Hello,

We build loading cells for electronics plants. For these we need a six-axis industrial robot arm, complete with gripper and camera. It takes flat housings out of a tray, shows them to a tester and lays them in a second tray. We expect to need 1,500 robots a year.

The housings are 25 to 40 mm wide and 180 to 250 mm long. They are picked from above and may be touched only along their long edges. Part, gripper and camera together weigh 3 kg as a rule and 6 kg at most. In a hard stop the tool face must stand 120 N, downwards or sideways. It has to reach 900 mm from the base's vertical axis, in front and to both sides, and come back to a place within 0.2 mm. A loaded quarter turn of the base should take no more than 1 s. The cells run two shifts.

The robot bolts to our tables with four M8 screws on a square of 200 mm, and its foot may cover 320 x 280 mm. Cells are often rearranged, so the robot must come away as one unit with one mains cord and weigh less than 50 kg. The socket is single-phase, 100 to 240 V, and gives 1.2 kVA. Our other tools fit a face with four M5 screws on a circle of 40 mm and two 5 mm pins, 20 and 19 mm either side of the centre.

The room is clean, dry and up to 35 °C. Nothing may blow air or drop grease on the housings. The robot works behind a guard with a door switch, to ISO 10218-1. At an emergency stop or a power cut the arm may not fall and the gripper may not let go.

We are aiming at 8,000 euros a robot, gripper and camera included.

Regards

---

**What 6 kg asks at full stretch**

I set 100 mm from the base axis to the shoulder, 420 to the elbow, 400 to the wrist and 80 to the tool face: 1,000 mm in all. The gripper holds the part 243 mm further out. Gripper and camera take about 2.2 kg, which leaves 3.8 kg for the part.

- Shoulder: part 3.8 x 9.81 x 1.143 = 43 N m, tooling about 22, links about 80 (estimate). It holds about 145 N m. Accelerating adds about 70 (estimate).
- Elbow: about 60 N m.
- Wrist: 3.8 x 9.81 x 0.32 + 2.2 x 9.81 x 0.18 = 16 N m.

With two shifts, holding torque is judged against continuous ratings.

**Main choices**

| Question | Chosen | Loses, and why |
|---|---|---|
| Controller | Inside the base | Separate cabinet: a second unit to move, and a motor cable to part |
| Reducers | Strain wave | Planetary: 3 arc minutes of backlash at 900 mm is 0.8 mm; 0.2 is allowed |
| Wrist motors | In the forearm, 208 and 156 mm behind the wrist | In the wrist: 0.68 x 9.81 x 0.364 = 2.4 N m more on an elbow that has 4 to spare, and the harness must cross J5 |
| Shoulder reducer | Size 32, cup type | Size 25, as at J1: bears 140 N m mean and 204 peak, against 145 and 215 |
| Links | Cast in permanent dies | Milled from solid: most of each block becomes chips, which the price doesn't allow at 1,500 a year |

**Six axes from three motor sizes**

Every motor has a brake and a batteryless encoder. It drives its reducer by one 3GT belt, and at J6 through a bevel pair as well.

| Axis | Reducer, ratio | Motor | Whole ratio | Top speed, motor speed | Rated / peak | Held |
|---|---|---|---|---|---|---|
| J1 | 25, 100 | 300 W | 200 | 166 °/s, 5,530 rpm | 135 / 204 N m | none |
| J2 | 32, 120 | 300 W | 277 | 122 °/s, 5,620 rpm | 184 / 278 | 145 |
| J3 | 20, 100 | 200 W | 200 | 141 °/s, 4,700 rpm | 64 / 107 | 60 |
| J4 | 17, 50 | 100 W | 100 | 269 °/s, 4,480 rpm | 21 / 34 | 16 |
| J5 | 17, 50 | 100 W | 100 | 297 °/s, 4,950 rpm | 21 / 34 | 16 |
| J6 | 17, 50 | 100 W | 102 | 293 °/s, 4,980 rpm | 20 / 34 | small |

All stay below the motors' 6,000 rpm. At J2 the cup drives the arm and the motor rides on that arm, so the reducer gives 121. With pulleys of 28 and 64 teeth, 0.955 N m x 277 x 0.7 gives 185 N m; I rate it at 184.

A hat-shaped reducer of size 32 is too wide for the 150 mm shoulder, so this one is a cup set made to order, 110 mm across.

J1's motor holds up no weight. With about 15 kg m² at full stretch (estimate), 204 N m gives 13.6 rad/s² at first. A quarter turn then takes about 0.8 s.

**Stops for nearly a full turn**

J2 and J3 have a cast lug running between two urethane buffers. J1's range of ±170° leaves no room for buffers, so its lug meets a 10 mm stainless pin. At peak torque the pin sees 204 / 0.061 = 3.3 kN. Ten millimetres above its root that makes 33 N m / 98 mm³ = 340 MPa. Soft 304 stainless yields at about 210, so the pin is a cold-drawn one, with a proof stress of at least 400 MPa, and should stay straight. A crash bends it, and it is replaced; that it bends without breaking at full speed is to be tested before release.

**A harness through the joints**

Power, signal and earth run through acetal sleeves in the hollow shafts of J1 to J4. The narrowest, at J4, is about 14.2 mm inside, and the three cables side by side take 6 + 4.5 + 2.5 = 13 mm. Ties on both sides of each joint keep the twist off the plugs. The power trunk is four lengths with in-line plugs that pass the sleeves, so a link comes off without cutting a cable. Each motor has its own amplifier, so one board design serves all six. Tool cables run outside in a 14 mm conduit, clamped at base and tool.

**Cooling without moving air**

At a mean load of 300 W the supply loses about 25 W. Its plate is pressed to the base wall through a silicone sheet of about 0.2 K/W, so it runs 5 K above the wall. Two wedge locks press with 800 N each: 1,600 / (110 x 170) = 0.086 MPa.

**A wrist that keeps its grease**

J6's shaft runs through J5 and turns the last reducer by a bevel pair. A fixed tube through the last reducer and a V-ring keep the gears' grease from the tool face.

**Holding housings by their edges**

The bought gripper moves two fingers 20 mm each. Each finger carries a bar with two clear pads, and each pad has a vee. Open, the pads' rounded lips stand 50 mm apart, so a 40 mm housing passes with 5 mm a side. Closed, the vees' bottoms are 22 mm apart. The gripper's own brake keeps the grip without power.

**Pieces and processes at 1,500 a year**

| Pieces | Material | Process, and what it asks |
|---|---|---|
| Base, arms 1 to 5 | Aluminium A356 | Gravity die casting round a sand core, milled, painted: 2° draft, walls mostly 6 to 10 mm, 1.5 mm stock on seats |
| Five covers | ABS V0 | Injection moulding: 2.5 mm wall, drafted screw hollows |
| Motor plates, belt guards, cable, connector and bottom plates, slot blank, power cable cover | Steel DC01 | Laser, bending where needed, zinc: no press tools |
| Controller, heat, amplifier and camera plates | Aluminium 5052-H32 | Laser, bending where needed |
| Flange, bevel shaft | Steel C45 | Turning |
| Slot washers, bearing carrier | 11SMnPb30 | Turning |
| Tool plate, posts, fingers, bars, wrist tube | Aluminium 6061-T6 | Milling or turning, anodised |
| Cable sleeves; stop buffers | Acetal; TPU | Injection moulding |
| Heat sheets | Silicone | Die cutting |
| Lamp lens; pads; light holder | Acrylic; acrylic; PETG | Laser; milling; printing |
| Circuit boards | FR4 | Reflow soldering |

Motors, reducers, belts, pulleys, bevel gears, supply, gripper and camera are bought.

**Assembly and service**

The arm is built from the base outward. The reducers of J1 to J4 get their O-rings and sleeves before they join their links. The wrist is built aside. Motors go in on slotted plates, which are drawn back to tension the belts. The controller slides into the base from behind and is wedged to the wall; then the connector plate closes it. Arm 1's cover goes on before arm 2, and comes off with arm 2 swung 45° forward; the other four go on once the base is closed, and the tooling follows. Belts, motors and amplifiers can be reached by removing a cover.

**Check against the brief**

| Target | Verdict |
|---|---|
| 6 kg at the tool face | Not shown: J3 is tightest, at about 60 of 64 N m, on estimated link weights. These must be worked out from the model; above 64, J3 needs a larger reducer. Its heating is to be tested |
| 120 N down or sideways | Met on peak torque by estimate: down, J2 bears 120 x 0.9 + 80 = 188 of 278 N m and J3 120 x 0.48 + 20 = 78 of 107; sideways, J1 bears 120 of 204. Strength to be tested. Sideways sag at full stretch is about 2.5 mm (estimate) |
| Reach 900 mm, front and sides | Met: 1,000 mm stretched out, about 915 with the gripper pointing down to the table; ±170° |
| Return within 0.2 mm | To be tested |
| Quarter turn in 1 s | To be tested; estimate 0.8 s |
| Two shifts | Life to be tested |
| Housings 25 to 40 mm wide, 180 to 250 long | Met on size: 22 to 50 mm; pads span 164 mm. Picking from above is open: the pads reach 17 mm below the middle of their vees, so the buyer must tell us the room in the trays, or the pads, and the fingers, which reach 13 mm below, get shorter |
| Four M8 on 200 mm; tool pattern | Met: 10 mm holes on a 200 mm square; four M5 on 40 mm, 5 mm pin holes 20 and 19 mm off centre |
| Foot 320 x 280 mm | Met: 282 x 240 |
| Below 50 kg | Met: 42.6 kg, estimated, with tooling and button boxes |
| One unit, one mains cord | Met; the button boxes unplug |
| 1.2 kVA | Met at the mean load of 300 W. Peaks of up to 5 s could draw twice what the socket gives, so the controller holds the supply's whole output to 21 A. There it takes 48 V x 21 A x 325 / 300 = 1,092 W, which leaves room for a power factor down to 1,092 / 1,200 = 0.91; the draw is to be measured there |
| No blown air | Met: no fan; temperature at 35 °C to be tested |
| No grease on parts | To be tested |
| ISO 10218-1, no fall, no dropped part | To be tested; two stop channels, which also take the guard's door switch, six brakes, gripper brake. The channels' performance level is still to be worked out |
| 8,000 euros | Not costed; dies, three motor sizes, one amplifier design and laser-cut sheet serve it |

Trade-offs, and what stays open:

- J2's full peak at full stretch would tilt J1's bearing by about 285 N m, above the roughly 258 allowed in running (estimates). Before release, J2's peak must be limited to about 250 N m, or J1 given a stronger bearing.
- The reducers of J2 and J6 are made to order, and their supplier must confirm them.
- All axes at peak would take 41 A, and brakes and controls about 2 more. That is just above the supply's 42 A, and the socket feeds only half of that, so the controller limits the motors' currents to hold the supply's whole output to 21 A. The quarter turn has to be timed under that limit, and moves that start several axes at once take longer.
- The arm can reach its own base and forearm with the tool, so the controller must bar those poses.
- It doesn't limit its force, so it stays behind the guard.

design.py (build123d, millimetres) builds the pieces and their assembly, and ends with product, the parts list, where each made piece names the folder of its shop programs. Its other words: bodies: what moves as one, the first standing still; joins: how the copies of a body hold; joints: a tree, each at 0 in the pose drawn; stops: copies that meet at the end of a range; couples: gears, screws, belts and cables; cables: drawn only; order: each copy with the way it comes from, and how far; show: about six seconds of the product at work; stands: false if it is held, hung or bolted down; mounted: what a wall, door or bench holds; beside: lies by the product; yearly: how many are made in a year; spec: the ratings, loads, sizes and flows of such a product; drives: what moves each axis; tools: tool points with their payload. Part 1 of 5:

FILE: design.py
"""Each link is drawn about its own joint in the zero pose: X to the rear, Y toward arm 2, Z up."""
import math
from bisect import bisect
from collections import defaultdict, namedtuple
from functools import cache

from build123d import *


# ---------------------------------------------------------------- axes and pose
J2_AHEAD, J2_HIGH, ARM2_LONG, ARM4_LONG, WRIST_LONG = 100, 412, 420, 400, 80
POSE = {"J1": 0, "J2": 2, "J3": -27, "J4": 0, "J5": -65, "J6": 0}
RANGE = {"J1": (-170, 170), "J2": (-160, 65), "J3": (-51, 190), "J4": (-200, 200), "J5": (-125, 125), "J6": (-360, 360)}

# ---------------------------------------------------------------- skin
WALL, MAIN_WALL, BASE_WALL, COVER_WALL, STOCK, DRAFT, SEAM = 6, 7, 10, 2.5, 1.5, 2, 0.5
NECK_R, NECK_TOP, JOINT_GAP = 75, 262, 2
BASE_R, BASE_REAR, BASE_EAVES, BASE_TOP, BASE_BEVEL, EAVES_BLEND = 92, 172, 209, 225, 14, 6
FOOT_FRONT, FOOT_DATUM, FOOT_HALF, FOOT_THICK, FOOT_RELIEF = -104, -110, 120, 17, 3
CAST_EDGE, CUT_EDGE = 0.8, 0.3  # edges that a hand meets are rounded or bevelled in the die, or broken on the mill

# Arm 1: height; front, rear and free side; lean of the front; the share of their sides that the corners take.
ARM1_ROWS = [
    (250, -75, 75, -75, 0.1, 0.95, 0.95, 0.48, 0.48),
    (268, -75.3, 75, -75, 0.2, 0.94, 0.92, 0.47, 0.48),
    (290, -85, 74.7, -75, 1.3, 0.74, 0.58, 0.28, 0.47),
    (320, -111, 70, -78, 2.6, 0.5, 0.18, 0.07, 0.41),
    (345, -138, 59, -84, 2.8, 0.44, 0.07, 0.025, 0.36),
    (362, -156, 50, -88, 2.6, 0.42, 0.05, 0.02, 0.33),
    (385, -170, 35, -91, 2.1, 0.4, 0.05, 0.02, 0.28),
    (412, -175, 13, -92, 1.9, 0.39, 0.05, 0.02, 0.2),
    (438, -170.4, -13, -90, 2, 0.38, 0.05, 0.02, 0.1),
    (460, -157.6, -39, -85, 2.2, 0.34, 0.05, 0.03, 0.04),
    (477, -137.4, -62, -77, 2.2, 0.26, 0.05, 0.04, 0.04),
    (485, -117, -83, -68, 1.4, 0.15, 0.05, 0.07, 0.07),
    (487, -103, -97, -60, 0.3, 0.04, 0.05, 0.15, 0.15),
]
ARM1_SPLIT = Plane((-J2_AHEAD, 0, 441)).rotated((0, 30, 0))
ARM1_LEAN_FROM = 380

# Arm 2: the beam's faces, its ends and crank, and the motor pod.
BEAM_FACE, BEAM_RIM, BEAM_CROWN = 89, 115, 146.3
BEAM_LOW_R, BEAM_HIGH_R, CRANK_FRONT, CRANK_REAR = 75, 62, (-10, 247), (117, 254)
ELBOW_R, ELBOW_HUB_R, ELBOW_FACE, ELBOW_NOSE, ELBOW_BLEND = 60, 58, 68, -95, 7
# Solid rails beside each amplifier and a cross rib at each hub carry J1's side load through the shallow necks: 32 MPa at peak torque
NECK_RAIL, CROSS_RIB_END, CROSS_RIB_TOP = [(-30, 90), (-5, 49, 15), (175, 49, 15), (200, 90)], 68, 111  # along and across the belt
POD_LOW, POD_HIGH, POD_END, POD_SLANT, POD_EDGE, POD_FLARE = 115, 313, -50, 0.16, 28, 34

# Arm 3: (x, y) of the free side and of the side toward arm 2; y and height of the crest; the nose's rounding.
ARM3_ROWS = [
    (-95, -60, -95, 60, 0, 60, 0.97),
    (-82, -68, -36, 60, 0, 60, 0.75),
    (-70, -75, 23, 60, 0, 60, 0.58),
    (-58, -80, 82, 60, 0, 60, 0.45),
]
ARM3_COVER_ROWS = [
    ARM3_ROWS[-1],
    (-20, -91, 85, 53, -11, 59.2, 0.4),
    (20, -98, 88, 45, -21, 57.8, 0.4),
    (45, -101, 91, 37, -28, 55.5, 0.4),
    (58, -96, 93, 30, -29, 50.5, 0.45),
    (67, -84, 94.5, 22, -28, 41, 0.55),
    (76, -62, 95, 9, -26, 25, 0.7),
    (85, -32, 90, -13, -22, 6, 0.9),
]
ARM3_SPLIT = Plane((22, 0, 0), x_dir=(1, 1, 0), z_dir=(1, -1, 0))

# Arm 4: x; the free side, the belt side and half the height; how full each side's corners are.
ARM4_ROWS = [
    (-456, -65, 74, 2, 0.85, 1),
    (-454, -65, 83, 16, 0.85, 1),
    (-448, -65, 90, 31, 0.85, 1),
    (-438, -65, 94, 44, 0.85, 1),
    (-422, -65, 95, 54.5, 0.85, 1),
    (-400, -65, 95, 59, 0.85, 1),
    (-300, -65, 95, 60, 0.85, 1),
    (-217, -65, 95, 60, 0.85, 1),
    (-190, -64, 92, 60, 0.81, 0.96),
    (-150, -62, 74, 60, 0.7, 0.78),
    (-120, -60, 62, 60, 0.6, 0.61),
    (-97, -60, 60, 60, 0.55, 0.55),
]
CHEEK_FACE, LONG_RIM, SHORT_RIM, LONG_END, SHORT_END = 58, 70, -35, -150, -102
BROW_ROOT, BROW_TIP = -317, -268  # the slanted front of the forearm, at the cheek and at the free side
BROW_CROWN = [(0, 0, -62), (16, 0.6, -61.5), (31, 1.8, -59.5), (44, 4, -55), (53, 8, -50), (59, 15, -47), (63, 25, -46)]  # height, set-back, y of the rounded edge

# Arm 5: the barrel round J6 and the hub round J5.
BARREL_R, BARREL_FRONT, BARREL_REAR = 45, -72, -10
HUB_R, HUB_FACE, HUB_BACK, WRIST_EDGE = 55, 56, 13, 15

# ---------------------------------------------------------------- screws and fits
PITCH = {3: 0.5, 4: 0.7, 5: 0.8}
CLEAR = {3: 3.4, 4: 4.5, 5: 5.5}
CAP_HEAD = {3: (5.5, 2.5), 4: (7, 3), 5: (8.5, 4)}  # ISO 4762: head and key
SUNK_HEAD, INSERT = 2.24, (5, 8)  # ISO 10642: head over thread; brass insert M4: diameter and length
LEAD_IN, SLIP, PRESS, BOND_PLAY = 0.5, 0.03, 0.04, 0.025

# ---------------------------------------------------------------- drives
# Hollow strain wave units. The ring lies on z = 0 on one link, and the hub carries the other.
# Outsides, bolt circles, shafts and bores are those of the SHF-2UH series. J6's is made to order with a wider bore, for the way through the flange.
Gear = namedtuple("Gear", "size grams screw ring ring_high ring_circle ring_count ring_pilot ring_pilot_high hub high hub_circle hub_count hub_pilot hub_pilot_high shaft bore bearing sleeve_circle wall pulley_at")
GEARS = {25: Gear(25, 2100, 4, 110, 22, 102, 12, 80, 7, 90, 40, 77, 16, 60, 5, 38, 29, (52, 7), 64, 7.5, 53),
         20: Gear(20, 1380, 3, 90, 19, 84, 12, 66, 6, 75, 35, 62, 16, 50, 4, 30, 21, (37, 4), 46, 6, 53),
         17: Gear(17, 660, 3, 80, 14, 74, 6, 56, 5, 64, 24, 54, 12, 47, 3.5, 25, 19, (32, 4), 46, 5, 32.5)}
GEARS["J6"] = GEARS[17]._replace(shaft=30, bore=25, bearing=(37, 4))
# J2's has a cup for its flexspline, since a hat of this size is too wide for the shoulder: its circular spline is the ring, and the cup drives the hub.
# It is the CSG-32 gear set with its crossed roller bearing, made to order without a flange and with a hollow shaft through the hub.
GEARS[32] = CUP = Gear(32, 2800, 5, 110, 50, 100, 16, 80, 7, 80, 56, 64, 16, 52, 5, 35, 29, (47, 7), 64, 7.5, 70)
CUP_MOUTH, CUP_LONG, CUP_BOSS, CUP_SPLINE, CUP_RACE, CUP_SCREW, CUP_THREAD = 3, 44, (52, 4), 20, 51, 14, 8  # the boss: across and high; the hub screws' length and their threads' depth
RING_FIRST, SLEEVE_FLANGE, SLEEVE_WALL, SLEEVE_DRAFT, SLEEVE_FLARE, SLEEVE_ROOT, O_RING = 30, 2, 1.4, 0.6, 0.7, 0.8, 1.5
BACK_RECESS, SHOULDER = 1.5, 1.5  # the centring recess in a reducer's back; what a pulley or gear is pushed against
# DIN 6885 A keys by shaft: side, length, depth in the shaft. The thin hollow shafts take smaller ones than their diameter would.
Key = namedtuple("Key", "side long deep")
KEYS = {8: Key(3, 6, 1.8), 14: Key(5, 10, 3), 25: Key(2, 6, 1.2), 30: Key(2, 6, 1.2), 35: Key(2, 6, 1.2), 38: Key(3, 6, 1.8)}
# Servo motors with brake and encoder. The shaft points along +z from the flange face.
Frame = namedtuple("Frame", "side circle pilot shaft shaft_long brake encoder slots")
FRAME_60 = Frame(60, 70, 50, 14, 30, 32, 18, [(14, 40), (-20, -40), (14, -40)])
FRAME_40 = Frame(40, 46, 30, 8, 25, 24, 14, [(4, 27), (4, -27), (19, 27)])
MOTORS = {300: (FRAME_60, 118, 1700), 200: (FRAME_60, 104, 1350), 100: (FRAME_40, 88, 680)}  # watts: frame, length, grams
MOTOR_FLANGE, MOTOR_STEP, MOTOR_PLATE, SLOT_TRAVEL, SLOT_WASHER = 5, 4, 3, 4, (11, 4)
# 3GT belt stages: teeth of the small and the large pulley, widths, and the belt's distance from the motor's face.
Stage = namedtuple("Stage", "teeth large belt wide reach")
WIDE, NARROW = Stage(30, 60, 9, 11, 20), Stage(24, 48, 6, 7, 19.5)
J2_STAGE = WIDE._replace(teeth=28, large=64)
BELT_PITCH, BELT_CORD, BELT_BACK, PULLEY_FLANGE, SET_SCREW = 3, 0.38, 1.3, 2, 5
GROOVE_DEEP, GROOVE_R, GROOVE_EDGE, GROOVE_FLANK = 1.14, 0.85, 0.25, 18  # 3GT
# Each joint: reducer size and ratio, motor, stage, belt length, degrees a second, rated and peak N m.
# Rated is the lesser of what the motor holds without end through belt and reducer, at 70 %, and the reducer's mean torque
# (140 at J1, 281 at J2, 64 at J3, 34 at the wrist); peak is the reducer's repeated peak, but at J2, whose reducer bears 459, what the motor gives at 18 A.
# The motors give these torques up to 3000 rpm and the same power from there to 6000. They are wound for 0.08 N m/A:
# the fastest, J2 at 5620 rpm, makes 39 V between its leads on the 48 V bus.
Drive = namedtuple("Drive", "unit ratio watts stage belt speed rated peak")
DRIVES = {"J1": Drive(25, 100, 300, WIDE, 282, 166, 135, 204), "J2": Drive(32, 120, 300, J2_STAGE, 483, 122, 184, 278), "J3": Drive(20, 100, 200, WIDE, 480, 141, 64, 107),
          "J4": Drive(17, 50, 100, NARROW, 219, 269, 21, 34), "J5": Drive(17, 50, 100, NARROW, 525, 297, 21, 34), "J6": Drive("J6", 50, 100, NARROW, 420, 293, 20, 34)}
J2_SEAT, SIDE_SEAT, J5_SEAT, J6_SEAT = 45, 62, 39, -44
J1_MOTOR_WAY, J2_MOTOR_WAY, J3_MOTOR_WAY = 195, 102.5, 254
# The stops meet one overrun past each range. J2 and J3 have a cast lug beside the reducer, which runs between two urethane buffers in a groove of arm 2.
# These are of 60 Shore D, and peak torque puts 29 and 21 MPa on them. The stretched arm at full speed (25 and 7 J) squeezes them by a quarter, at 11 and 6 kN: 55 and 92 MPa in the lugs.
Stop = namedtuple("Stop", "angle lug buffer r mouth hole")  # degrees on the reducer's seat: the lug's middle, its arc and a buffer's; the groove's outer radius, the height of its mouth; a buffer's holes
STOP_LUGS = {"J2": Stop(225, 30, 24, 68, NECK_R + 1.5 - J2_SEAT, 3), "J3": Stop(105, 26, 22, 54.5, ELBOW_FACE + JOINT_GAP - SIDE_SEAT, 2)}
STOP_DEEP, STOP_PLAY, OVERRUN = 16, 1.5, 1.5
# J1's range leaves no room for a buffer. Its lug meets a cold-drawn stainless pin one lever above the neck: the pin stays straight at peak torque (340 MPa, of a proof stress of 400),
# and takes a crash at full speed (56 J) by bending 30 degrees at 10 kN. It is changed after that.
STOP_PIN_D, STOP_PIN_R, STOP_PIN_ANGLE, STOP_PIN_IN, STOP_PIN_OUT, STOP_LEVER, STOP_BOSS = 10, 61, 195, 31, 24, 10, 22
# The mitre pair of J6, and its shaft through J5.
MITRE_MODULE, MITRE_TEETH, MITRE_FACE, MITRE_FRONT, MITRE_BACK, MITRE_BACKLASH, MITRE_BORE = 1.5, 32, 6, 22, 29.5, 0.2, GEARS["J6"].shaft
SPINDLE_D, SPINDLE_BEARING, SPINDLE_SHOULDER, J6_PULLEY_AT, J6_PULLEY_HUB = 8, (16, 5), 10.4, 42.5, 1.5  # bearings 688

# ---------------------------------------------------------------- electrics
BOARD, SPACER, TALL_SPACER = 1.6, 3, 5
AMP_BOARD, AMP_HOLES, AMP_PLATE, AMP_EARS = (56, 72), (48, 64), 3, 41
CONTROL_BOARD, CONTROL_HOLES, CONTROL_AT = (150, 130), (140, 120), (58, 105)
POWER_BOARD, POWER_HOLES, POWER_AT = (160, 120), (150, 110), (45, 136)
SUPPLY, SUPPLY_HOLES, SUPPLY_AT = (156, 104, 44), (104, 80), (52, 82)
LAMP_BOARD, LAMP_PITCH, LAMP_SCREW_AT = (44, 13), 36, 46
WEB_Y, WEB_FRONT, WEB_LOW, WEB_HIGH, WEB_THICK = 10, -56, 28, 196, 4
CHASSIS_X, CHASSIS_EDGE, CHASSIS_EARS, EAR_TRAVEL, WALL_GAP, CHASSIS_SHIFT = 140, 72, [(36, 22), (58, 22), (47, 203)], 2, 2.4, 5.5
MAINS_WINDOW, MAINS_WINDOW_AT, EDGING, MAINS_CLAMP_AT, CORD_CLAMP = (18, 42, 6), (42, 71), (1, 2), (22.5, 46), (8, 11)  # the edging's wall and lip; the clamp's bore and reach
HEAT_FRONT, HEAT_LOW, HEAT_HIGH, HEAT_LIP, HEAT_SCREWS = -10, 20, 201, 54, [(62, z) for z in (43, 89, 135, 181)]
# A wedge lock along each edge of the heat plate bears on a rib of the base, and presses the plate to the wall with 800 N: length, spread, width; its travel; its middle.
WEDGE_LOCK, WEDGE_TRAVEL, WEDGE_AT, WEDGE_RIB, WEDGE_NOTCH = (120, 8, 7), 1.5, 65, 7, 10
RESISTOR, RESISTOR_AT, RESISTOR_PITCH = (40, 70, 14), (52, 160), 80
EARTH_LUGS, PANEL_EARTH_AT, HARNESS_LUG = {"inlet": (-45, 22), "panel": (-65, 22), "supply": (-25, 22), "arm": (-6, 203)}, (-62, 92), (-50, 203)
# An amplifier's heavy plugs, mated: length of each; width and height; their hoods' width and height.
HEAVY_PLUGS, MATED, PLUG_HOOD = {"power": 10.2, "phases": 12}, (5.2, 16), (7, 7)
AMP_PLUGS = {"power": (-11, 30.5), "phases": (3, 30.5), "brake": (15.5, 31), "signal in": (-13, -30), "signal out": (0, -30), "encoder": (13, -31.5)}
PIN_HOLE, PLUG_PINS = 1.8, {"power": (-2.5, 2.5), "phases": (-3.5, 0, 3.5)}  # XT30 and MR30
AMP_PINS = [(AMP_PLUGS[plug][0] + u, AMP_PLUGS[plug][1]) for plug, pins in PLUG_PINS.items() for u in pins]
STRAP_THICK, STRAP_WIDE, STRAP_PITCH, STRAP_RISE, STRAP_STEP, STRAP_REACH, TIE_SLOT = 1.5, 26, 16, 16, 10, 60, (6, 2.2)
# In arm 2 the cable plate runs on over the belt as its guard: along and across the belt, its far corner and its second tie.
STRAP_AT, GUARD_SIDE, GUARD_END, GUARD_TIE_AT = (48, 42), 26, (148, 21), (122, 4)
GUARD_PITCH = 10  # the screw next to the joint passes beside the well of J2's reducer
STRAP_SCREWS, GUARD_SCREWS = ([(STRAP_PITCH / 2, 0), (STRAP_PITCH / 2 - pitch, 0)] for pitch in (STRAP_PITCH, GUARD_PITCH))
# The trunk's in-line plugs, mated: length, height, width; and which lies where on each guard.
TRUNK_PLUGS, GUARD_PLUGS = {"XT60": (30, 8, 15.5), "XT30": (22, 5.2, 10.2)}, {"J2": ("XT60", 79, 4), "J3": ("XT30", 72, 2)}
HARNESS_CLIP, BUNDLE_LOOP, LEAD_LOOP, EYE_REACH, STANDOFF = (16, 15), (6.2, 15.7), (4.7, 7.2), 6, 35  # bore and reach; the openings of the ties, pulled tight
J1_LEG_AT, J1_LEG_HIGH, J1_AMP_AT = -37.5, 88, 50

# ---------------------------------------------------------------- faces that show
BOLT_SQUARE, BOLT_AHEAD, BOLT_HOLE, JACK_HOLES = 200, -80, 10, (-65, 104)
BELLY_D, BELLY_OPEN, BELLY_CIRCLE, BELLY_Z, SHEET = 194, 166, 182, 5, 1.5
REAR_SCREWS = [(12, 84), (79, 84), (150, 84), (208, 78), (214, 0), (12, 0)]  # z, y
# Rear sockets: y, z, window width and height, pitch of the two screws, how far the nose stands out.
SOCKETS = {"Emergency socket": (-27, 173, 11, 40, 47, 6), "IO socket": (-25, 108, 10, 60, 67, 8), "Port block": (-4, 148, 17, 80, 88, 2)}  # D-sub 25 first
PENDANT_AT, PENDANT_THREAD, INLET_AT, INLET_WINDOW, INLET_PITCH = (-60, 150), 22, (-49, 50), (32, 24), 42  # IEC 60320 C20
PENDANT_FLAT, PENDANT_NUT, PENDANT_NOSE, BYPASS_LONG = 10, (25, 3), 13, 51
FOOT_EARTH = (157, -109)
LED_SPOTS = [(37, 92), (37, 105), (50, 92), (50, 105), (50, 117), (50, 130)]
BLANK_AT, BLANK_SIZE, BLANK_PITCH, CORD_CLIP_AT = (-6, 56), (28, 68), 58, (-60, 112)
HOOD_WIDE, HOOD_HIGH, HOOD_DEEP, HOOD_FOOT, HOOD_TAB, HOOD_THICK, HOOD_SCREWS = 53, 40, 36, 13, 12, 1, [(10, 27), (-19, -27)]
BASE_PAD, BASE_PAD_HOLES, ELBOW_PAD, FOREARM_HOLES, WRIST_HOLES = 50, (45, 65), (-77, -74.5), [(-120, 0), (-150, 10)], [(5, 34), (15, 34)]
# Cover screws: place on the rim, and the way in which the scallop opens.
SCALLOP, SCALLOP_SEAT = 10.5, 3
GATE_AWAY = 9  # from a screw: each cover is fed at the foot of a short rib, so that the vestige hangs free inside the casting's rim
ARM1_SCREWS = [(-49, 58, 180), (-48, -54, 180), (72, -77, -78), (86, 66, 85), (167, 0, 0)]
ARM2_SCREWS = [(65, -20, -17), (37, 122, 15), (9, 245, 0), (32, 339, -18), (51, 439, 20), (-49, -47, 224), (-86, 105, 189), (-105, 255, 175), (-78, 357, 163), (-52, 438, 161)]
ARM2_MIDDLE_SCREWS, COVER_SLOT = (2, 7), (6, 4.8)  # the two middle holes place the cover; the others are slots along the arm, for its shrinkage
ARM2_BULGES = [(65, 20), (53, 404), (-67, -12), (-51, 441)]
ARM3_SCREWS = [(-70, 40, 90), (-70, -40, -90), (70, 0, 0)]  # the rear one is placed so that its hole stays blind under the slanting skin
LONG_SCREWS = [(u, side * v, side * 90) for u, v in [(414, 47.5), (298, 50), (184, 47.5)] for side in (1, -1)]
SHORT_SCREWS = [(u, side * v, side * 90) for u, v in [(-260, 49), (-182, 49), (-112, 42)] for side in (1, -1)]
LAMP_WIDE, LAMP_R, LAMP_Y, LAMP_THICK = 52, 66.5, 108.5, 6
FLANGE_D, FLANGE_RIM, FLANGE_BORE, FLANGE_CLOCK, TOOL_CIRCLE, TOOL_PINS, TOOL_PILOT = 90, 7, 25, -5, 40, (20, -19), (30, 3)
TUBE_D, TUBE_BORE, TUBE_COLLAR, TUBE_COLLAR_THICK, V_RING_D = 24, 22, 30, 1, 32  # V-ring VA-25

# ---------------------------------------------------------------- tooling: z up from the flange face, y toward the base
TOOL_PLATE, TOOL_WIDE, TOOL_AHEAD = 10, 90, 92
POST_D, POST_LONG, POST_SPREAD = 10, 61, (52, 38)
GRIPPER, RAIL, JAW, JAW_AT, JAW_STROKE = (100, 52, 67), (124, 18, 9), (30, 26, 13), 45, 20
FINGER_WIDE, FINGER_THICK, FINGER_TOP, FINGER_LONG, FINGER_OUT, FINGER_SCREWS = 22, 10, 6, 101, 20, [(-9, 0), (1, 0)]
BAR, BAR_DOWN, BAR_SCREWS, PAD, PAD_AT, PAD_PITCH = (6, 164, 14), 88, 12, (26, 24, 34), 70, 12
CAMERA_PLATE, CAMERA_PLATE_TOP, CAMERA_PLATE_SCREWS = (90, 116, 8), 8, (-30, 30)
CAMERA, CAMERA_TOP, CAMERA_HOLES, LENS = (30, 30, 38), -32, (20, 22), (29, 42)
LIGHT_D, LIGHT_BORE, LIGHT_HIGH, LIGHT_TOP, LIGHT_CIRCLE = 76, 38, 20, -120, 56
HOLDER_RING, HOLDER_X, HOLDER_BAR, HOLDER_TOP, HOLDER_SCREWS = 8, 30, (16, 14), -12, (-30, -85)
CONDUIT_D, CONDUIT_CLIP, CONDUIT_GUIDE, TOOL_CLIP_AT = 14, (14, 14), (16, 15), (38, -14)  # bore and reach
BOX, BOX_Y, BUTTON_BOX_X, STOP_BOX_X = 68, -68, 158, 228
KNOCK_OUT, KNOCK_OUT_ARCH, KNOCK_OUT_DOWN = 20, 32, 8  # M20


# ================================================================ modelling aids
def slope(degrees):
    return math.tan(math.radians(degrees))


def polar(r, degrees):
    return r * math.cos(math.radians(degrees)), r * math.sin(math.radians(degrees))


def circle_of(d, count, first=0):
    return [polar(d / 2, first + k * 360 / count) for k in range(count)]


def both(points):
    """Each point, and its mirror image across the first axis."""
    return [(u, side * v) for u, v in points for side in ((1, -1) if v else (1,))]


def corners_of(long, wide):
    return both([(-long / 2, wide / 2), (long / 2, wide / 2)])


def on_x(x, way=1):
    return Plane((x, 0, 0), x_dir=(0, way, 0), z_dir=(way, 0, 0))


def on_y(y, way=1):
    return Plane((0, y, 0), x_dir=(-way, 0, 0), z_dir=(0, way, 0))


def on_z(z, way=1):
    return Plane((0, 0, z), x_dir=(1, 0, 0), z_dir=(0, 0, way))


def spot(plane, u, v, w=0):
    """The same plane with its origin at u, v, w."""
    return Plane(plane.from_local_coords((u, v, w)), x_dir=plane.x_dir, z_dir=plane.z_dir)


def side_spot(x, y, z, way=1):
    return spot(on_y(y, way), -way * x, z)


def block(x0, x1, y0, y1, z0, z1, at=Plane.XY):
    return Solid.make_box(x1 - x0, y1 - y0, z1 - z0, spot(at, x0, y0, z0))


def rod(d, z0, z1, at=Plane.XY):
    return Solid.make_cylinder(d / 2, z1 - z0, at.offset(z0))


def taper(d, z0, z1, at=Plane.XY, draft=DRAFT):
    """A cone that is d across at z0 and widens toward z1."""
    ends = sorted([(z0, d / 2), (z1, d / 2 + abs(z1 - z0) * slope(draft))])
    return Solid.make_cone(ends[0][1], ends[1][1], abs(z1 - z0), at.offset(ends[0][0]))


def above(plane, z=0):
    return block(-700, 700, -700, 700, z, 700, plane)


def outline(corners, place=lambda u, v: Vector(u, v, 0)):
    """A closed wire through corners (u, v), or (u, v, before, after[, fullness]) where a blend takes so much of each side."""
    points, blends = [Vector(c[0], c[1]) for c in corners], []
    for k, (c, p) in enumerate(zip(corners, points)):
        back, on = (points[k - 1] - p).normalized(), (points[(k + 1) % len(points)] - p).normalized()
        if len(c) == 2:
            blends.append([p])
            continue
        turn = 180 - back.get_angle(on)
        full = c[4] if len(c) > 4 else 4 / 3 * slope(turn / 4) / slope(turn / 2)
        blends.append([p + back * c[2], p + back * c[2] * (1 - full), p + on * c[3] * (1 - full), p + on * c[3]])
    blends, edges = [[place(p.X, p.Y) for p in blend] for blend in blends], []
    for blend, following in zip(blends, blends[1:] + blends[:1]):
        if len(blend) > 1:
            edges.append(Edge.make_bezier(*blend))
        if (following[0] - blend[-1]).length > 1e-5:
            edges.append(Edge.make_line(blend[-1], following[0]))
    return Wire(edges)


def profile(corners):
    """A flat face through corners (u, v), or (u, v, radius)."""
    points, rounds, edges = [Vector(c[0], c[1]) for c in corners], [], []
    for k, (c, p) in enumerate(zip(corners, points)):
        back, on = (points[k - 1] - p).normalized(), (points[(k + 1) % len(points)] - p).normalized()
        half = math.radians(back.get_angle(on)) / 2
        rounds.append([p] if len(c) == 2 else [p + back * (c[2] / math.tan(half)), p + (back + on).normalized() * (c[2] / math.sin(half) - c[2]), p + on * (c[2] / math.tan(half))])
    for arc, following in zip(rounds, rounds[1:] + rounds[:1]):
        if len(arc) > 1:
            edges.append(Edge.make_three_point_arc(*arc))
        if (following[0] - arc[-1]).length > 1e-5:
            edges.append(Edge.make_line(arc[-1], following[0]))
    face = Face(Wire(edges))
    return face if face.normal_at().Z > 0 else -face


def sector(inner, outer, degrees):
    """A flat piece of a ring, with its middle on the x axis."""
    a, b = ([polar(r, turn * degrees / 2) for turn in (-1, 0, 1)] for r in (outer, inner))
    return Face(Wire([Edge.make_three_point_arc(*a), Edge.make_line(a[2], b[2]), Edge.make_three_point_arc(*b[::-1]), Edge.make_line(b[0], a[0])]))


def turned(corners, at=Plane.XY):
    """A solid of revolution through corners (r, z)."""
    return at * Solid.revolve(Plane.XZ * profile(corners), 360, Axis.Z)


def even(rows, count, sizes=4):
    """Rows at even steps, on curves that pass through the given ones and never overshoot them."""
    steps = [math.hypot(b[0] - a[0], max(abs(v - u) for u, v in zip(a[1:sizes], b[1:sizes]))) for a, b in zip(rows, rows[1:])]
    rates = [[(v - u) / h for u, v in zip(a, b)] for a, b, h in zip(rows, rows[1:], steps)]
    slopes = [rates[0], *([2 * p * q / (p + q) if p * q > 0 else 0 for p, q in zip(a, b)] for a, b in zip(rates, rates[1:])), rates[-1]]
    out = []
    for i in range(count):
        s, k = i * sum(steps) / (count - 1), 0
        while k < len(steps) - 1 and s > steps[k]:
            s, k = s - steps[k], k + 1
        t, h = s / steps[k], steps[k]
        out.append([(1 + 2 * t) * (1 - t) ** 2 * a + t * (1 - t) ** 2 * h * p + t * t * (3 - 2 * t) * b + t * t * (t - 1) * h * q
                    for a, b, p, q in zip(rows[k], rows[k + 1], slopes[k], slopes[k + 1])])
    return out


def hollowed(rows, wall, outward, first, last, count):
    """The rows of the room that lies one wall inside, from first to last; outward is the sign of each of the three sides."""
    fine = even(rows, 300)
    along = [r[0] for r in fine]

    def row_at(s):
        k = min(max(bisect(along, s), 1), len(fine) - 1)
        t = min(max((s - along[k - 1]) / (along[k] - along[k - 1]), 0), 1)
        return [a + (b - a) * t for a, b in zip(fine[k - 1], fine[k])]

    out = []
    for row in even(rows, count):
        s = first + (row[0] - along[0]) * (last - first) / (along[-1] - along[0])
        ball = [(row_at(s + ds), dr) for ds, dr in (polar(wall, a) for a in range(0, 181, 6))]
        out.append([s, *(way * min(way * r[i] - dr for r, dr in ball) for i, way in enumerate(outward, 1)), *row_at(s)[4:]])
    return out


# ================================================================ outer bodies, and the rooms in them
@cache
def base_body(wall=0):
    """Round in front and straight behind, with bevelled eaves and a roof that falls from the parting."""
    r, rear, top = BASE_R - wall, BASE_REAR + 20, BASE_TOP - wall

    def plan(radius, z):
        return Pos(0, 0, z) * Wire([Edge.make_three_point_arc((0, radius), (-radius, 0), (0, -radius)), Edge.make_line((0, -radius), (rear, -radius)),
                                    Edge.make_line((rear, -radius), (rear, radius)), Edge.make_line((rear, radius), (0, radius))])

    walls = Solid.make_loft([plan(r, FOOT_RELIEF + wall + 1), plan(r, BASE_EAVES - wall / 2), plan(r - BASE_BEVEL - 4, BASE_TOP + 1 - wall / 2)], ruled=True)
    roof = profile([(-100, 0), (100, 0), (100, top - 100 * slope(DRAFT)), (0, top), (-100, top - 100 * slope(DRAFT))])
    return walls & Solid.extrude(on_x(-100) * roof, (400, 0, 0))


@cache
def arm1_body(wall=0):
    top, wires = ARM1_ROWS[-1][0], []
    rows = hollowed(ARM1_ROWS, wall, (-1, 1, -1), ARM1_ROWS[0][0], top - wall - 0.2, 26) if wall else even(ARM1_ROWS, 26)
    for z, front, rear, free, lean, free_round, hub_round, hub_front, hub_rear in rows:
        hub, long = NECK_R - wall - max(z - ARM1_LEAN_FROM, 0) * slope(0.9), rear - front
        wires.append(outline([(front, 0), (front + lean, free, -free * free_round, long / 2 - lean), (rear, free, long / 2, -free, 0.55 + 0.3 * max(0.45 - free_round, 0) ** 0.7),
                              (rear, hub, hub, long * hub_rear), (front + lean, hub, long * hub_front, hub * hub_round)], lambda u, v: Vector(u, v, z)))
    return Solid.make_loft(wires)


def beam_outline(y, inset):
    """The cranked outline of arm 2: two round ends, and flanks that touch them."""
    front, rear = Vector(CRANK_FRONT[0] + inset, CRANK_FRONT[1]), Vector(CRANK_REAR[0] - inset, CRANK_REAR[1])

    def touch(point, z, r, way):
        reach = point - Vector(0, z)
        return Vector(0, z) + Vector(polar(r, math.degrees(math.atan2(reach.Y, reach.X) + way * math.acos(r / reach.length))))

    def flank(a, knee, b):
        p, q = knee + (a - knee).normalized() * 42, knee + (b - knee).normalized() * 42
        return [Edge.make_line(a, p), Edge.make_tangent_arc(p, knee - a, q), Edge.make_line(q, b)]

    low, high = BEAM_LOW_R - inset, BEAM_HIGH_R - inset
    a, b, c, d = touch(front, 0, low, 1), touch(rear, 0, low, -1), touch(rear, ARM2_LONG, high, 1), touch(front, ARM2_LONG, high, -1)
    return on_y(y, -1) * Wire([Edge.make_three_point_arc(a, (0, -low), b), *flank(b, rear, c), Edge.make_three_point_arc(c, (0, ARM2_LONG + high), d), *flank(d, front, a)])


@cache
def beam_body(wall=0):
    low, high = BEAM_FACE + wall, BEAM_RIM + STOCK + bool(wall)
    return Solid.make_loft([beam_outline(y, wall + (BEAM_RIM - y) * slope(DRAFT)) for y in (low, high)], ruled=True)


@cache
def beam_crown(wall=0):
    """The cover of arm 2 rises from the rim in one arc to its flat top."""
    first, last, wide = 14, 86, 38
    rise, run = math.sin(math.radians(last)) - math.sin(math.radians(first)), math.cos(math.radians(first)) - math.cos(math.radians(last))
    wires = []
    for k in range(-1, 7):
        c, s = polar(1, first + (last - first) * k / 6)
        wires.append(beam_outline(BEAM_RIM + (BEAM_CROWN - BEAM_RIM) * (s - math.sin(math.radians(first))) / rise - wall * s,
                                  wide * (math.cos(math.radians(first)) - c) / run + wall * c))
    return Solid.make_loft(wires)


@cache
def pod_body(wall=0):
    """The motor pod flares out of the beam and ends in a slanted, rounded face."""
    def section(y, inset, flare, slant):
        low, high, side = POD_LOW + inset - flare, POD_HIGH - inset + flare, inset - flare / 25
        front_low, rear_low = -27 + side - flare * 0.3, 88 - side - flare * 0.17
        front_high, rear_high = -10 + side - flare * 0.1, 102 - side - flare * 0.36
        below, over, waist = (rear_low - front_low) / 2, (rear_high - front_high) / 2, 234
        return outline([(front_low, low, below, below), (rear_low, low, below, below), (108 - side + flare * 0.08, waist, 40, 18),
                        (rear_high, high, over + flare * 0.4, over), (front_high, high, over, over + flare * 0.4), (-8 + side, waist, 18, 40)],
                       lambda u, v: Vector(u, y + slant * (v - (POD_LOW + POD_HIGH) / 2), v))

    root, neck = BEAM_FACE - POD_FLARE + 1.5, POD_END + POD_EDGE
    lean = (root - neck) * slope(1.5)
    wires = [section(root + (POD_FLARE + wall) * s, wall, (POD_FLARE + wall) * (1 - c), 0) for c, s in (polar(1, a) for a in (80, 62, 44, 24, 0))]
    wires += [section(root + (neck - root) * k / 5, wall + lean * k / 5, 0, POD_SLANT * k / 5) for k in range(1, 5)]
    wires += [section(neck - (POD_EDGE - wall) * s, lean + POD_EDGE - (POD_EDGE - wall) * c, 0, POD_SLANT) for c, s in (polar(1, a) for a in (3, 26, 48, 68, 86))]
    return Solid.make_loft(wires)


def elbow_section(x0, y0, x1, y1, crest, high, nose):
    """Half round toward arm 2, and drawn out to a blunt nose on the free side."""
    tip, shoulder = high * slope(22.5), (crest - y0) * (0.56 - 0.15 * nose)
    flank = math.hypot(crest - shoulder - y0, high - tip) - tip * nose
    upper = [(y1, high, high, y1 - crest), (crest - shoulder, high, shoulder, flank), (y0, tip, tip * nose, tip * nose)]
    return outline(upper + [(u, -v, b, a) for u, v, a, b in upper[::-1]], lambda u, v: Vector(x0 + (x1 - x0) * (u - y0) / (y1 - y0), u, v))


@cache
def arm3_body(wall=0):
    beyond = [b + (b - a) * 0.7 for a, b in zip(*ARM3_ROWS[-2:])]
    return Solid.make_loft([elbow_section(x0, y0 + wall * 1.1, x1, y1 - wall, crest, high - wall, nose) for x0, y0, x1, y1, crest, high, nose in [*ARM3_ROWS, beyond]])


@cache
def arm3_cap(wall=0):
    rows, wires = even(ARM3_COVER_ROWS, 16), []
    for k, (x0, y0, x1, y1, crest, high, nose) in enumerate(rows):
        a, b = rows[max(k - 1, 0)], rows[min(k + 1, len(rows) - 1)]
        free, hub = Vector(a[1] - b[1], b[0] - a[0]).normalized() * wall, Vector(b[3] - a[3], a[2] - b[2]).normalized() * wall
        if k == 0:
            free, hub = Vector(-0.2, 1.1) * wall, Vector(-1, -0.3) * wall
        wires.append(elbow_section(x0 + free.X, y0 + free.Y, x1 + hub.X, y1 + hub.Y, crest, high - wall * (high / ELBOW_R) ** 2, nose))
    return Solid.make_loft(wires)


@cache
def arm4_body(wall=0):
    nose, tail = ARM4_ROWS[0][0], ARM4_ROWS[-1][0]
    rows = hollowed(ARM4_ROWS, wall, (-1, 1, 1), nose + wall + 0.2, tail, 32) if wall else even(ARM4_ROWS, 32)
    whole = Solid.make_loft([outline([(belt, high, high, belt, b - 0.01), (free, high, -free, high, f), (free, -high, high, -free, f), (belt, -high, belt, high, b - 0.01)],
                                     lambda u, v: Vector(x, u, v)) for x, free, belt, high, f, b in rows])
    lean, wires = (BROW_TIP - BROW_ROOT) / (CHEEK_FACE - ARM4_ROWS[0][1]), []
    for z, back, y in [(-z, back, y) for z, back, y in BROW_CROWN[:0:-1]] + BROW_CROWN:
        root, face = BROW_ROOT + back + wall * 1.08, CHEEK_FACE + wall
        tip, edge = root + (face - y - wall) * lean, 11 - wall / 2
        wires.append(outline([(nose - 20, face), (nose - 20, y - 30), (tip + 50, y - 30), (tip + 50, y + wall - 12), (tip, y + wall, edge, edge), (root, face, 18, 18)],
                             lambda u, v: Vector(u, v, z * (1 - wall / 90))))
    return whole - Solid.make_loft(wires)


@cache
def arm5_body():
    front, face = -BARREL_FRONT + STOCK, HUB_FACE + STOCK
    with BuildPart() as body:
        add(turned([(0, -BARREL_REAR), (BARREL_R - 6, -BARREL_REAR + 1, WRIST_EDGE), (BARREL_R, 46, 150), (BARREL_R, front), (0, front)], Plane((0, 0, 0), x_dir=(0, -1, 0), z_dir=(-1, 0, 0))))
        add(turned([(0, HUB_BACK - 0.5), (HUB_R, HUB_BACK + 1.5, WRIST_EDGE), (HUB_R, face), (0, face)], Plane((0, 0, 0), x_dir=(1, 0, 0), z_dir=(0, 1, 0))))
        fillet([e for e in body.edges() if e.geom_type == GeomType.BSPLINE], 4)
    return body.part


# ================================================================ where the drives lie
def pitch_d(teeth):
    return teeth * BELT_PITCH / math.pi


def centres(joint):
    """Distance between the two pulleys of a joint's belt."""
    drive = DRIVES[joint]
    free = drive.belt - (drive.stage.large + drive.stage.teeth) / 2 * BELT_PITCH
    return (free + math.sqrt(free ** 2 - 2 * pitch_d(drive.stage.large - drive.stage.teeth) ** 2)) / 4


def points(plane, spots, z=0):
    return [plane.from_local_coords((s[0], s[1], z)) for s in spots]


def clocked(plane, degrees):
    return Plane(plane.location * Rot(0, 0, degrees))


def flipped(plane):
    return Plane(plane.origin, x_dir=plane.x_dir, z_dir=-plane.z_dir)


def gear_of(joint):
    return GEARS[DRIVES[joint].unit]


# Each reducer's seat, on the link that holds its ring, and on the link that carries its motor.
RING_SEAT = {"J1": on_z(NECK_TOP), "J2": side_spot(-J2_AHEAD, J2_SEAT, J2_HIGH), "J3": on_y(SIDE_SEAT),
             "J4": on_x(ARM4_ROWS[-1][0]), "J5": clocked(on_y(J5_SEAT), 30), "J6": on_x(J6_SEAT, -1)}
HUB_SEAT = {"J1": RING_SEAT["J1"], "J2": on_y(J2_SEAT), "J3": side_spot(0, SIDE_SEAT, ARM2_LONG), "J4": RING_SEAT["J4"],
            "J5": side_spot(-ARM4_LONG, J5_SEAT, 0), "J6": side_spot(-ARM4_LONG, J5_SEAT, 0)}
MOTOR_WAY = {"J1": J1_MOTOR_WAY, "J2": J2_MOTOR_WAY, "J3": J3_MOTOR_WAY, "J4": 180, "J5": 180, "J6": 180}
HANGING = ("J1", "J4")  # these motors point their shafts away from the cover


def belt_plane(joint):
    """The middle of the belt: on the joint's axis, with x toward the motor."""
    start = J6_PULLEY_AT if joint == "J6" else gear_of(joint).pulley_at
    return clocked(HUB_SEAT[joint], MOTOR_WAY[joint]).offset(start + DRIVES[joint].stage.wide / 2)


def motor_plane(joint):
    """The motor's face: z along its shaft, x toward the joint."""
    middle = clocked(spot(belt_plane(joint), centres(joint), 0), 180)
    return (flipped(middle) if joint in HANGING else middle).offset(-DRIVES[joint].stage.reach)


def motor_posts(joint):
    """The tops of the three posts under the motor plate."""
    face, slots = motor_plane(joint), MOTORS[DRIVES[joint].watts][0].slots
    return [flipped(spot(face, u, v, MOTOR_PLATE)) if joint in HANGING else spot(face, u, v) for u, v in slots]


def beside_belt(joint, along, across, y):
    plane = belt_plane(joint)
    return spot(plane, along, across, y - plane.origin.Y)


AMP_SEAT = {"J2": beside_belt("J2", 98, 0, 98), "J3": beside_belt("J3", 100, 0, 98), "J4": spot(on_x(15), 3, 0),
            "J5": side_spot(-142.5, -18, 0, -1), "J6": clocked(side_spot(-234, -24, 0, -1), 180)}
STRAP_SEAT = {"J1": clocked(spot(on_z(338), -3, 53), -25), "J2": beside_belt("J2", *STRAP_AT, 112), "J3": beside_belt("J3", *STRAP_AT, 112)}
# Each end of an earth wire has a ring terminal and a screw of its own, on a bare spot of the casting; the terminal points along y.
BASE_EARTHS = {name: clocked(spot(on_x(CHASSIS_X), y, z), 180 * (z > WEB_HIGH)) for name, (y, z) in EARTH_LUGS.items()}
EARTH_POSTS = {"base": [BASE_EARTHS["arm"]], "arm 1": [clocked(spot(on_z(338), -30, 44), 145), clocked(spot(on_z(352), -125, 8), 20)],
               "arm 2": [clocked(beside_belt(joint, 57, -STRAP_AT[1], 112), -90) for joint in ("J2", "J3")],
               "arm 3": [clocked(spot(on_x(46), 39, side * 28), 90 + side * 90) for side in (-1, 1)], "arm 4": [clocked(side_spot(-197, -30, -41, -1), -35)]}


def amp_posts(joint):
    return [spot(AMP_SEAT[joint], 0, side * AMP_EARS) for side in (1, -1)]


def strap_screws(joint):
    return GUARD_SCREWS if joint in GUARD_PLUGS else STRAP_SCREWS


def strap_posts(joint):
    return [spot(STRAP_SEAT[joint], *place) for place in strap_screws(joint)]


# ================================================================ machined features: a side of a piece is (plane, features)
Tapped = namedtuple("Tapped", "what d deep spots")
Drilled = namedtuple("Drilled", "what d deep spots")
Reamed = namedtuple("Reamed", "what d deep spots")
Pilot = namedtuple("Pilot", "what d deep spots")  # H7, with a lead-in; cored one stock smaller
Recess = namedtuple("Recess", "what d high open spots")  # spots lie on its floor; open: what the core left free
BackFace = namedtuple("BackFace", "what d high spots")  # faced from behind, through a pilot
Pocket = namedtuple("Pocket", "what cutter high a b")  # a and b: opposite corners of its floor


def feature_solids(plane, f):
    if isinstance(f, Pocket):
        a, b = plane.to_local_coords(Vector(f.a)), plane.to_local_coords(Vector(f.b))
        floor = profile([(u, v, f.cutter / 2) for u, v in ((a.X, a.Y), (b.X, a.Y), (b.X, b.Y), (a.X, b.Y))])
        return [Solid.extrude(plane.offset(a.Z) * floor, plane.z_dir * f.high)]
    r = f.d / 2
    if isinstance(f, Tapped):
        core, tip = r - PITCH[f.d] / 2, f.deep + 2.5 * PITCH[f.d]
        section = [(0, 0.3), (r, 0.3), (r, -f.deep), (core, -f.deep), (core, -tip), (0, -tip - core * slope(20))]
    elif isinstance(f, Pilot):
        section = [(0, 0.3), (r + LEAD_IN + 0.3, 0.3), (r, -LEAD_IN), (r, -f.deep), (0, -f.deep)]
    elif isinstance(f, Recess):
        section = [(0, 0), (r, 0), (r, f.high), (0, f.high)]
    elif isinstance(f, BackFace):
        section = [(0, 0), (r, 0), (r, -f.high), (0, -f.high)]
    else:
        section = [(0, 0.3), (r, 0.3), (r, -f.deep), (0, -f.deep - r * slope(20))]
    return [turned(section, Plane(p, x_dir=plane.x_dir, z_dir=plane.z_dir)) for p in f.spots]


def machine(sides):
    """Takes the features of each side out of the part that is being built."""
    for plane, features in sides.values():
        for feature in features:
            add(feature_solids(plane, feature), mode=Mode.SUBTRACT)


def ring_holes(gear):
    return circle_of(gear.ring_circle, gear.ring_count, RING_FIRST)


def hub_holes(gear):
    """Twelve evenly spaced, or sixteen of twenty places."""
    return circle_of(gear.hub_circle, 12) if gear.hub_count == 12 else [place for k, place in enumerate(circle_of(gear.hub_circle, 20)) if k % 5]


def ring_seat(joint, sunk, deck):
    seat, gear = RING_SEAT[joint], gear_of(joint)
    well = [Recess(f"{joint} reducer seat", gear.ring + 1, sunk + 2 + STOP_DEEP * (joint in STOP_LUGS), gear.ring_pilot - 2 * STOCK, [seat.origin])] if sunk else []
    return [*well, Pilot(f"{joint} ring pilot", gear.ring_pilot, deck + 0.5, [seat.origin]),
            Tapped(f"{joint} ring screws", gear.screw, {3: 7, 4: 10.5, 5: 13}[gear.screw], points(seat, ring_holes(gear)))]


def stop_lug(joint):
    """Its inner face is cast against the core, and bored with the reducer's seat."""
    stop, root = STOP_LUGS[joint], 3
    seat, grow = clocked(RING_SEAT[joint], stop.angle).offset(stop.mouth), STOP_DEEP * slope(DRAFT) / 2
    with BuildPart() as lug:
        loft([seat.offset(z) * sector(gear_of(joint).ring / 2 - 2 * STOCK, stop.r - STOP_PLAY + more, stop.lug + 2 * math.degrees(more / stop.r))
              for z, more in ((-root, grow), (STOP_DEEP - STOP_PLAY, -grow))], ruled=True)
    return lug.part


def stop_ends(joint):
    """The angles at which a stop lug's groove ends, behind its buffers."""
    stop = STOP_LUGS[joint]
    first, last = sorted(stop.angle + limit * (1 if joint == "J3" else -1) for limit in RANGE[joint])
    spare = stop.lug / 2 + OVERRUN + stop.buffer
    return first - spare, last + spare


def stop_way(joint):
    """The groove in arm 2 that a stop lug runs in."""
    stop, (first, last) = STOP_LUGS[joint], stop_ends(joint)
    plan = sector(gear_of(joint).ring / 2 - 1, stop.r, last - first)
    return clocked(HUB_SEAT[joint], (first + last) / 2).offset(stop.mouth - 1) * Solid.extrude(plan, (0, 0, STOP_DEEP + 1))

def hub_seat(joint, sunk):
    gear = gear_of(joint)
    seat = HUB_SEAT[joint].offset(gear.high)
    return [Recess(f"{joint} hub seat", gear.hub + 3, sunk, gear.hub_pilot - 2 * STOCK, [seat.origin]), Pilot(f"{joint} hub pilot", gear.hub_pilot, gear.wall + 2, [seat.origin]),
            Drilled(f"{joint} hub screws", CLEAR[gear.screw], gear.wall + 2, points(seat, hub_holes(gear))),
            BackFace(f"{joint} screw seat", gear.hub_circle + 10, STOCK + 0.5, [seat.offset(gear.wall).origin])]


def post_work(what, posts, deep, high=STOCK + 0.5):
    tops = [p.origin for p in posts]
    return [Recess(what, 12, high, 0, tops), Tapped(what, 4, deep, tops)]


def rim_work(rim, screws):
    return Tapped("cover screws", 4, 8.5, points(rim, screws))


def posts_under(tops, long, d=11):
    return [rod(d, -long, STOCK, top) for top in tops]


def rim_lugs(rim, screws, deep=14):
    """Lugs on the inside of a casting's wall, one under each cover screw."""
    plan = profile([(-5.8, -5.8, 5.5), (20, -5.8), (20, 5.8), (-5.8, 5.8, 5.5)])
    return [Solid.extrude(clocked(spot(rim, u, v, -deep), way) * plan, rim.z_dir * (deep + 4)) for u, v, way in screws]


def pad(at, long, wide, deep, draft=12):
    """A raised oval pad whose top lies on the plane."""
    def plan(z):
        grow = -z * slope(draft)
        return at.offset(z) * profile([(u * (long / 2 + grow), v * (wide / 2 + grow), wide / 2 + grow - 0.2) for u, v in ((-1, -1), (1, -1), (1, 1), (-1, 1))]).outer_wire()
    return Solid.make_loft([plan(0), plan(-deep)], ruled=True)


# A casting is its outer body less the sand core, which is the room inside and the prints at the openings.
Casting = namedtuple("Casting", "outer room prints")


def cast_and_machined(casting, sides):
    with BuildPart() as part:
        add(casting.outer)
        for opening in (*casting.prints, casting.room):
            add(opening, mode=Mode.SUBTRACT)
        machine(sides)
    return part.part


# ================================================================ base
BOLTS = both([(BOLT_AHEAD, BOLT_SQUARE / 2), (BOLT_AHEAD + BOLT_SQUARE, BOLT_SQUARE / 2)])
REAR_SPOTS = [(y, z) for z, y in both(REAR_SCREWS)]
BELLY_SPOTS, BASE_LUGS = circle_of(BELLY_CIRCLE, 6), [*CHASSIS_EARS, *EARTH_LUGS.values(), HARNESS_LUG]
WEDGE_Y = BASE_R - BASE_WALL - WALL_GAP - WEB_THICK - WEDGE_LOCK[1]
NECK_DECK, STOP_PIN_SEAT = 14, spot(RING_SEAT["J1"], *polar(STOP_PIN_R, STOP_PIN_ANGLE))


def base_flank(side):
    y, rear = side * (BASE_R - 2.5), BOLT_AHEAD + BOLT_SQUARE
    earth = [Pocket("earth screw seat", 8, 20, (FOOT_EARTH[0] - 10, FOOT_EARTH[1] + 7, FOOT_THICK - 0.5), (FOOT_EARTH[0] + 10, FOOT_EARTH[1] + 7, 30))] * (side < 0)
    return on_y(0, side), [*earth, Pocket("rear bolt seat", 12, 33, (rear - 18, y, FOOT_THICK - 0.5), (rear + 18, y, 55)),
                           Pocket("front bolt seat", 12, 33, (BOLT_AHEAD - 15, y, FOOT_THICK - 0.5), (BOLT_AHEAD + 26, y, 34)),
                           Tapped("accessory holes", 4, 7, [(BASE_PAD, side * (BASE_R + 1.5), z) for z in BASE_PAD_HOLES])]


BASE_WORK = {
    "foot": (on_z(0, -1), [Pocket("foot pads", 63, 2, (-180, -150, 0), (210, 150, 0)),
                           Pocket("front datum", 16, 26, (FOOT_DATUM - 17, -70, 24), (FOOT_DATUM, 70, 24)),
                           Recess("bottom plate seat", BELLY_D + 1, 4, BELLY_OPEN, [(0, 0, BELLY_Z)]),
                           Drilled("bolt holes", BOLT_HOLE, 20, points(Plane.XY, BOLTS)), Drilled("pin holes", 6, 20, points(Plane.XY, both([JACK_HOLES]))),
                           Tapped("bottom plate screws", 4, 8, points(Plane.XY, BELLY_SPOTS, BELLY_Z)), Tapped("earth screw", 4, FOOT_THICK, [(*FOOT_EARTH, 0)])]),
    "neck": (Plane.XY, [Recess("neck face", 2 * NECK_R + 6, 2, gear_of("J1").ring_pilot - 2 * STOCK, [(0, 0, NECK_TOP)]), *ring_seat("J1", 0, NECK_DECK),
                        Reamed("stop pin hole", STOP_PIN_D, STOP_PIN_IN + 1, [STOP_PIN_SEAT.origin])]),
    "rear": (on_x(0), [Pocket("rear face", 63, 2, (BASE_REAR, -190, -30), (BASE_REAR, 150, 250)),
                       *post_work("controller, earth and harness lugs", [spot(on_x(CHASSIS_X), *s) for s in BASE_LUGS], 8),
                       Tapped("connector plate screws", 4, 8, points(on_x(BASE_REAR), REAR_SPOTS))]),
    "right": base_flank(1), "left": base_flank(-1)}


@cache
def base_casting():
    gear, fall = gear_of("J1"), FOOT_HALF * slope(DRAFT)
    with BuildPart() as outer:
        plan = profile([(FOOT_FRONT + fall / 2, -FOOT_HALF, 10), (BASE_REAR + 2, -FOOT_HALF, 12), (BASE_REAR + 2, FOOT_HALF - 4, 12), (52, FOOT_HALF - 4), (48, FOOT_HALF),
                        (FOOT_FRONT + fall / 2, FOOT_HALF, 10), (FOOT_FRONT, 52), (FOOT_DATUM - 1, 49), (FOOT_DATUM - 2.5, 0), (FOOT_DATUM - 1, -49), (FOOT_FRONT, -52)])
        extrude(Pos(0, 0, -5) * plan, 40)
        roof = profile([(-130, -10), (130, -10), (130, FOOT_THICK), (0, FOOT_THICK + fall), (-130, FOOT_THICK)])
        extrude(on_x(-150) * roof, 400, mode=Mode.INTERSECT)
        fillet([e for e in outer.edges() if e.center().Z > FOOT_THICK and abs(e.center().Y) > 1 and FOOT_DATUM < e.center().X], CAST_EDGE)
        sky = profile([(-65, FOOT_THICK + fall / 2), (0, FOOT_THICK + fall), (65, FOOT_THICK + fall / 2), (65, 40), (-65, 40)])
        add(Solid.extrude(spot(on_x(FOOT_DATUM + CAST_EDGE + 1), 0, 1) * sky, (-6, 0, -6)), mode=Mode.SUBTRACT)  # a bevel that outlasts the milling of the datum
        eaves = base_body().edges().filter_by(Plane.XY).filter_by_position(Axis.Z, BASE_EAVES - 1, BASE_TOP - 1)
        add(base_body().fillet(EAVES_BLEND, eaves))
        fillet([e for e in outer.edges(Select.NEW) if FOOT_THICK < e.center().Z < 2 * FOOT_THICK and e.center().X < BASE_REAR], 3)
        add(turned([(0, BASE_EAVES), (NECK_R + 12, BASE_EAVES), (NECK_R, BASE_TOP + 3, 8), (NECK_R, NECK_TOP + 5), (0, NECK_TOP + 5)]))
        for side in (1, -1):
            add(pad(clocked(side_spot(BASE_PAD, side * (BASE_R + 1.5), sum(BASE_PAD_HOLES) / 2, side), 90), 32, 12, 3))
    with BuildPart() as underside:
        add(block(-135, BASE_REAR + 30, -105 - 40, 145, -30, FOOT_RELIEF))
        for side in (1, -1):
            for corners in ([(-120, 68), (-86, 68), (-45, 98), (-45, 130), (-120, 130)], [(94, 68, 8), (180, 68), (180, 130), (94, 130)]):
                extrude(Pos(0, 0, -STOCK) * profile([(c[0], side * c[1], *c[2:]) for c in corners]), 10, mode=Mode.SUBTRACT)
    with BuildPart() as room:
        add(base_body(BASE_WALL))
        throat, deck = gear.ring_pilot / 2 - STOCK, NECK_TOP - NECK_DECK
        add(turned([(0, BASE_EAVES), (NECK_R - BASE_WALL, BASE_EAVES), (NECK_R - BASE_WALL, deck, 4), (throat, deck), (throat, NECK_TOP + 10), (0, NECK_TOP + 10)]))
        add([rod(BELLY_D + 4, 0, FOOT_THICK + 1), rod(STOP_BOSS, -STOP_PIN_IN - 6, 0, STOP_PIN_SEAT)], mode=Mode.SUBTRACT)
        add(rod(BELLY_OPEN, -5, FOOT_THICK + 5))
        ways = [(y, z, 90 * math.copysign(1, z - 100) if not y else (90 - math.copysign(90 if z < 200 else 45, y))) for y, z in REAR_SPOTS]
        add(rim_lugs(on_x(BASE_REAR), ways, 13), mode=Mode.SUBTRACT)
        rib = (WEDGE_AT - WEDGE_LOCK[0] / 2, WEDGE_AT + WEDGE_LOCK[0] / 2 + 3, WEDGE_Y - WEDGE_RIB)  # for the wedge locks; a ledge carries the lower one over the opening
        add([block(*rib, WEDGE_Y, BELLY_Z + 3, HEAT_LOW + WEDGE_LOCK[2]), block(*rib, WEDGE_Y, HEAT_HIGH - WEDGE_LOCK[2], BASE_TOP)], mode=Mode.SUBTRACT)
        add(block(*rib, BASE_R, BELLY_Z + 3, HEAT_LOW - 0.5), mode=Mode.SUBTRACT)
        for y, z in BASE_LUGS:
            add(rim_lugs(on_x(CHASSIS_X - 4.5), [(y, z, math.copysign(90, z - 100))], 9), mode=Mode.SUBTRACT)
            add(posts_under([spot(on_x(CHASSIS_X), y, z)], 5, 10), mode=Mode.SUBTRACT)
    return Casting(outer.part, room.part, [underside.part, block(BASE_REAR + STOCK, BASE_REAR + 35, -140, 140, -25, 240), rod(2 * NECK_R + 16, NECK_TOP + STOCK, NECK_TOP + 30)])


def make_base():
    return cast_and_machined(base_casting(), BASE_WORK)


# ================================================================ arm 1
ARM1_FOOT, SIDE_DECK, J2_DECK, ARM1_RING = NECK_TOP + JOINT_GAP, 9, 11, 120
J2_SUNK, RING_BACK = NECK_R - J2_SEAT, J2_SEAT - J2_DECK
# Round the J1 hub the floor drops to a thickness of 16, and a gusset ties the J2 ring to the rim: 29 MPa with 6 kg at full reach, 53 at J2's peak torque
FLOOR_DROP, RING_GUSSET, GUSSET_DEEP = 9, [(68, 54), (80, 54), (100, 65), (108, 65), (108, 80), (68, 80)], 20
RING_ON_SPLIT = ARM1_SPLIT.to_local_coords(RING_SEAT["J2"].origin)
RING_CHORD = math.sqrt((ARM1_RING / 2 + 0.3) ** 2 - RING_ON_SPLIT.Z ** 2)
ARM1_WORK = {
    "foot": (on_z(0, -1), [Recess("skirt", 2 * NECK_R + 6, 2, gear_of("J1").ring, [(0, 0, ARM1_FOOT)]), *hub_seat("J1", FLOOR_DROP + 1)]),
    "shoulder": (on_y(0), ring_seat("J2", J2_SUNK, J2_DECK)),
    "inside": (Plane.XY, [*post_work("motor posts", motor_posts("J1"), 16.5), *post_work("cable plate and earth posts", strap_posts("J1") + EARTH_POSTS["arm 1"], 12)]),
    "rim": (ARM1_SPLIT, [Pocket("cover rim", 50, 2, *points(ARM1_SPLIT, [(-120, -120), (220, RING_BACK - 0.3)])),
                         Pocket("rim before the ring", 10, 2, *points(ARM1_SPLIT, [(-75, RING_BACK - 8), (RING_ON_SPLIT.X - RING_CHORD, 85)])),
                         Pocket("rim behind the ring", 16, 2, *points(ARM1_SPLIT, [(RING_ON_SPLIT.X + RING_CHORD, RING_BACK - 10), (170, 88)])), rim_work(ARM1_SPLIT, ARM1_SCREWS)])}


def cored_seat(joint, sunk, deck):
    """The core's way through a reducer's seat."""
    gear = gear_of(joint)
    throat, well = gear.ring_pilot / 2 - STOCK, gear.ring / 2 + 0.5 - STOCK
    return turned([(0, -deck - 3), (throat, -deck - 3), (throat, STOCK), (well, STOCK), (well, sunk + 25), (0, sunk + 25)], RING_SEAT[joint])


def ring_boss(play=0):
    """It holds the J2 reducer, and stands through the split into the cover."""
    return rod(ARM1_RING + 2 * play, -J2_DECK - play, J2_SUNK + 27, RING_SEAT["J2"])
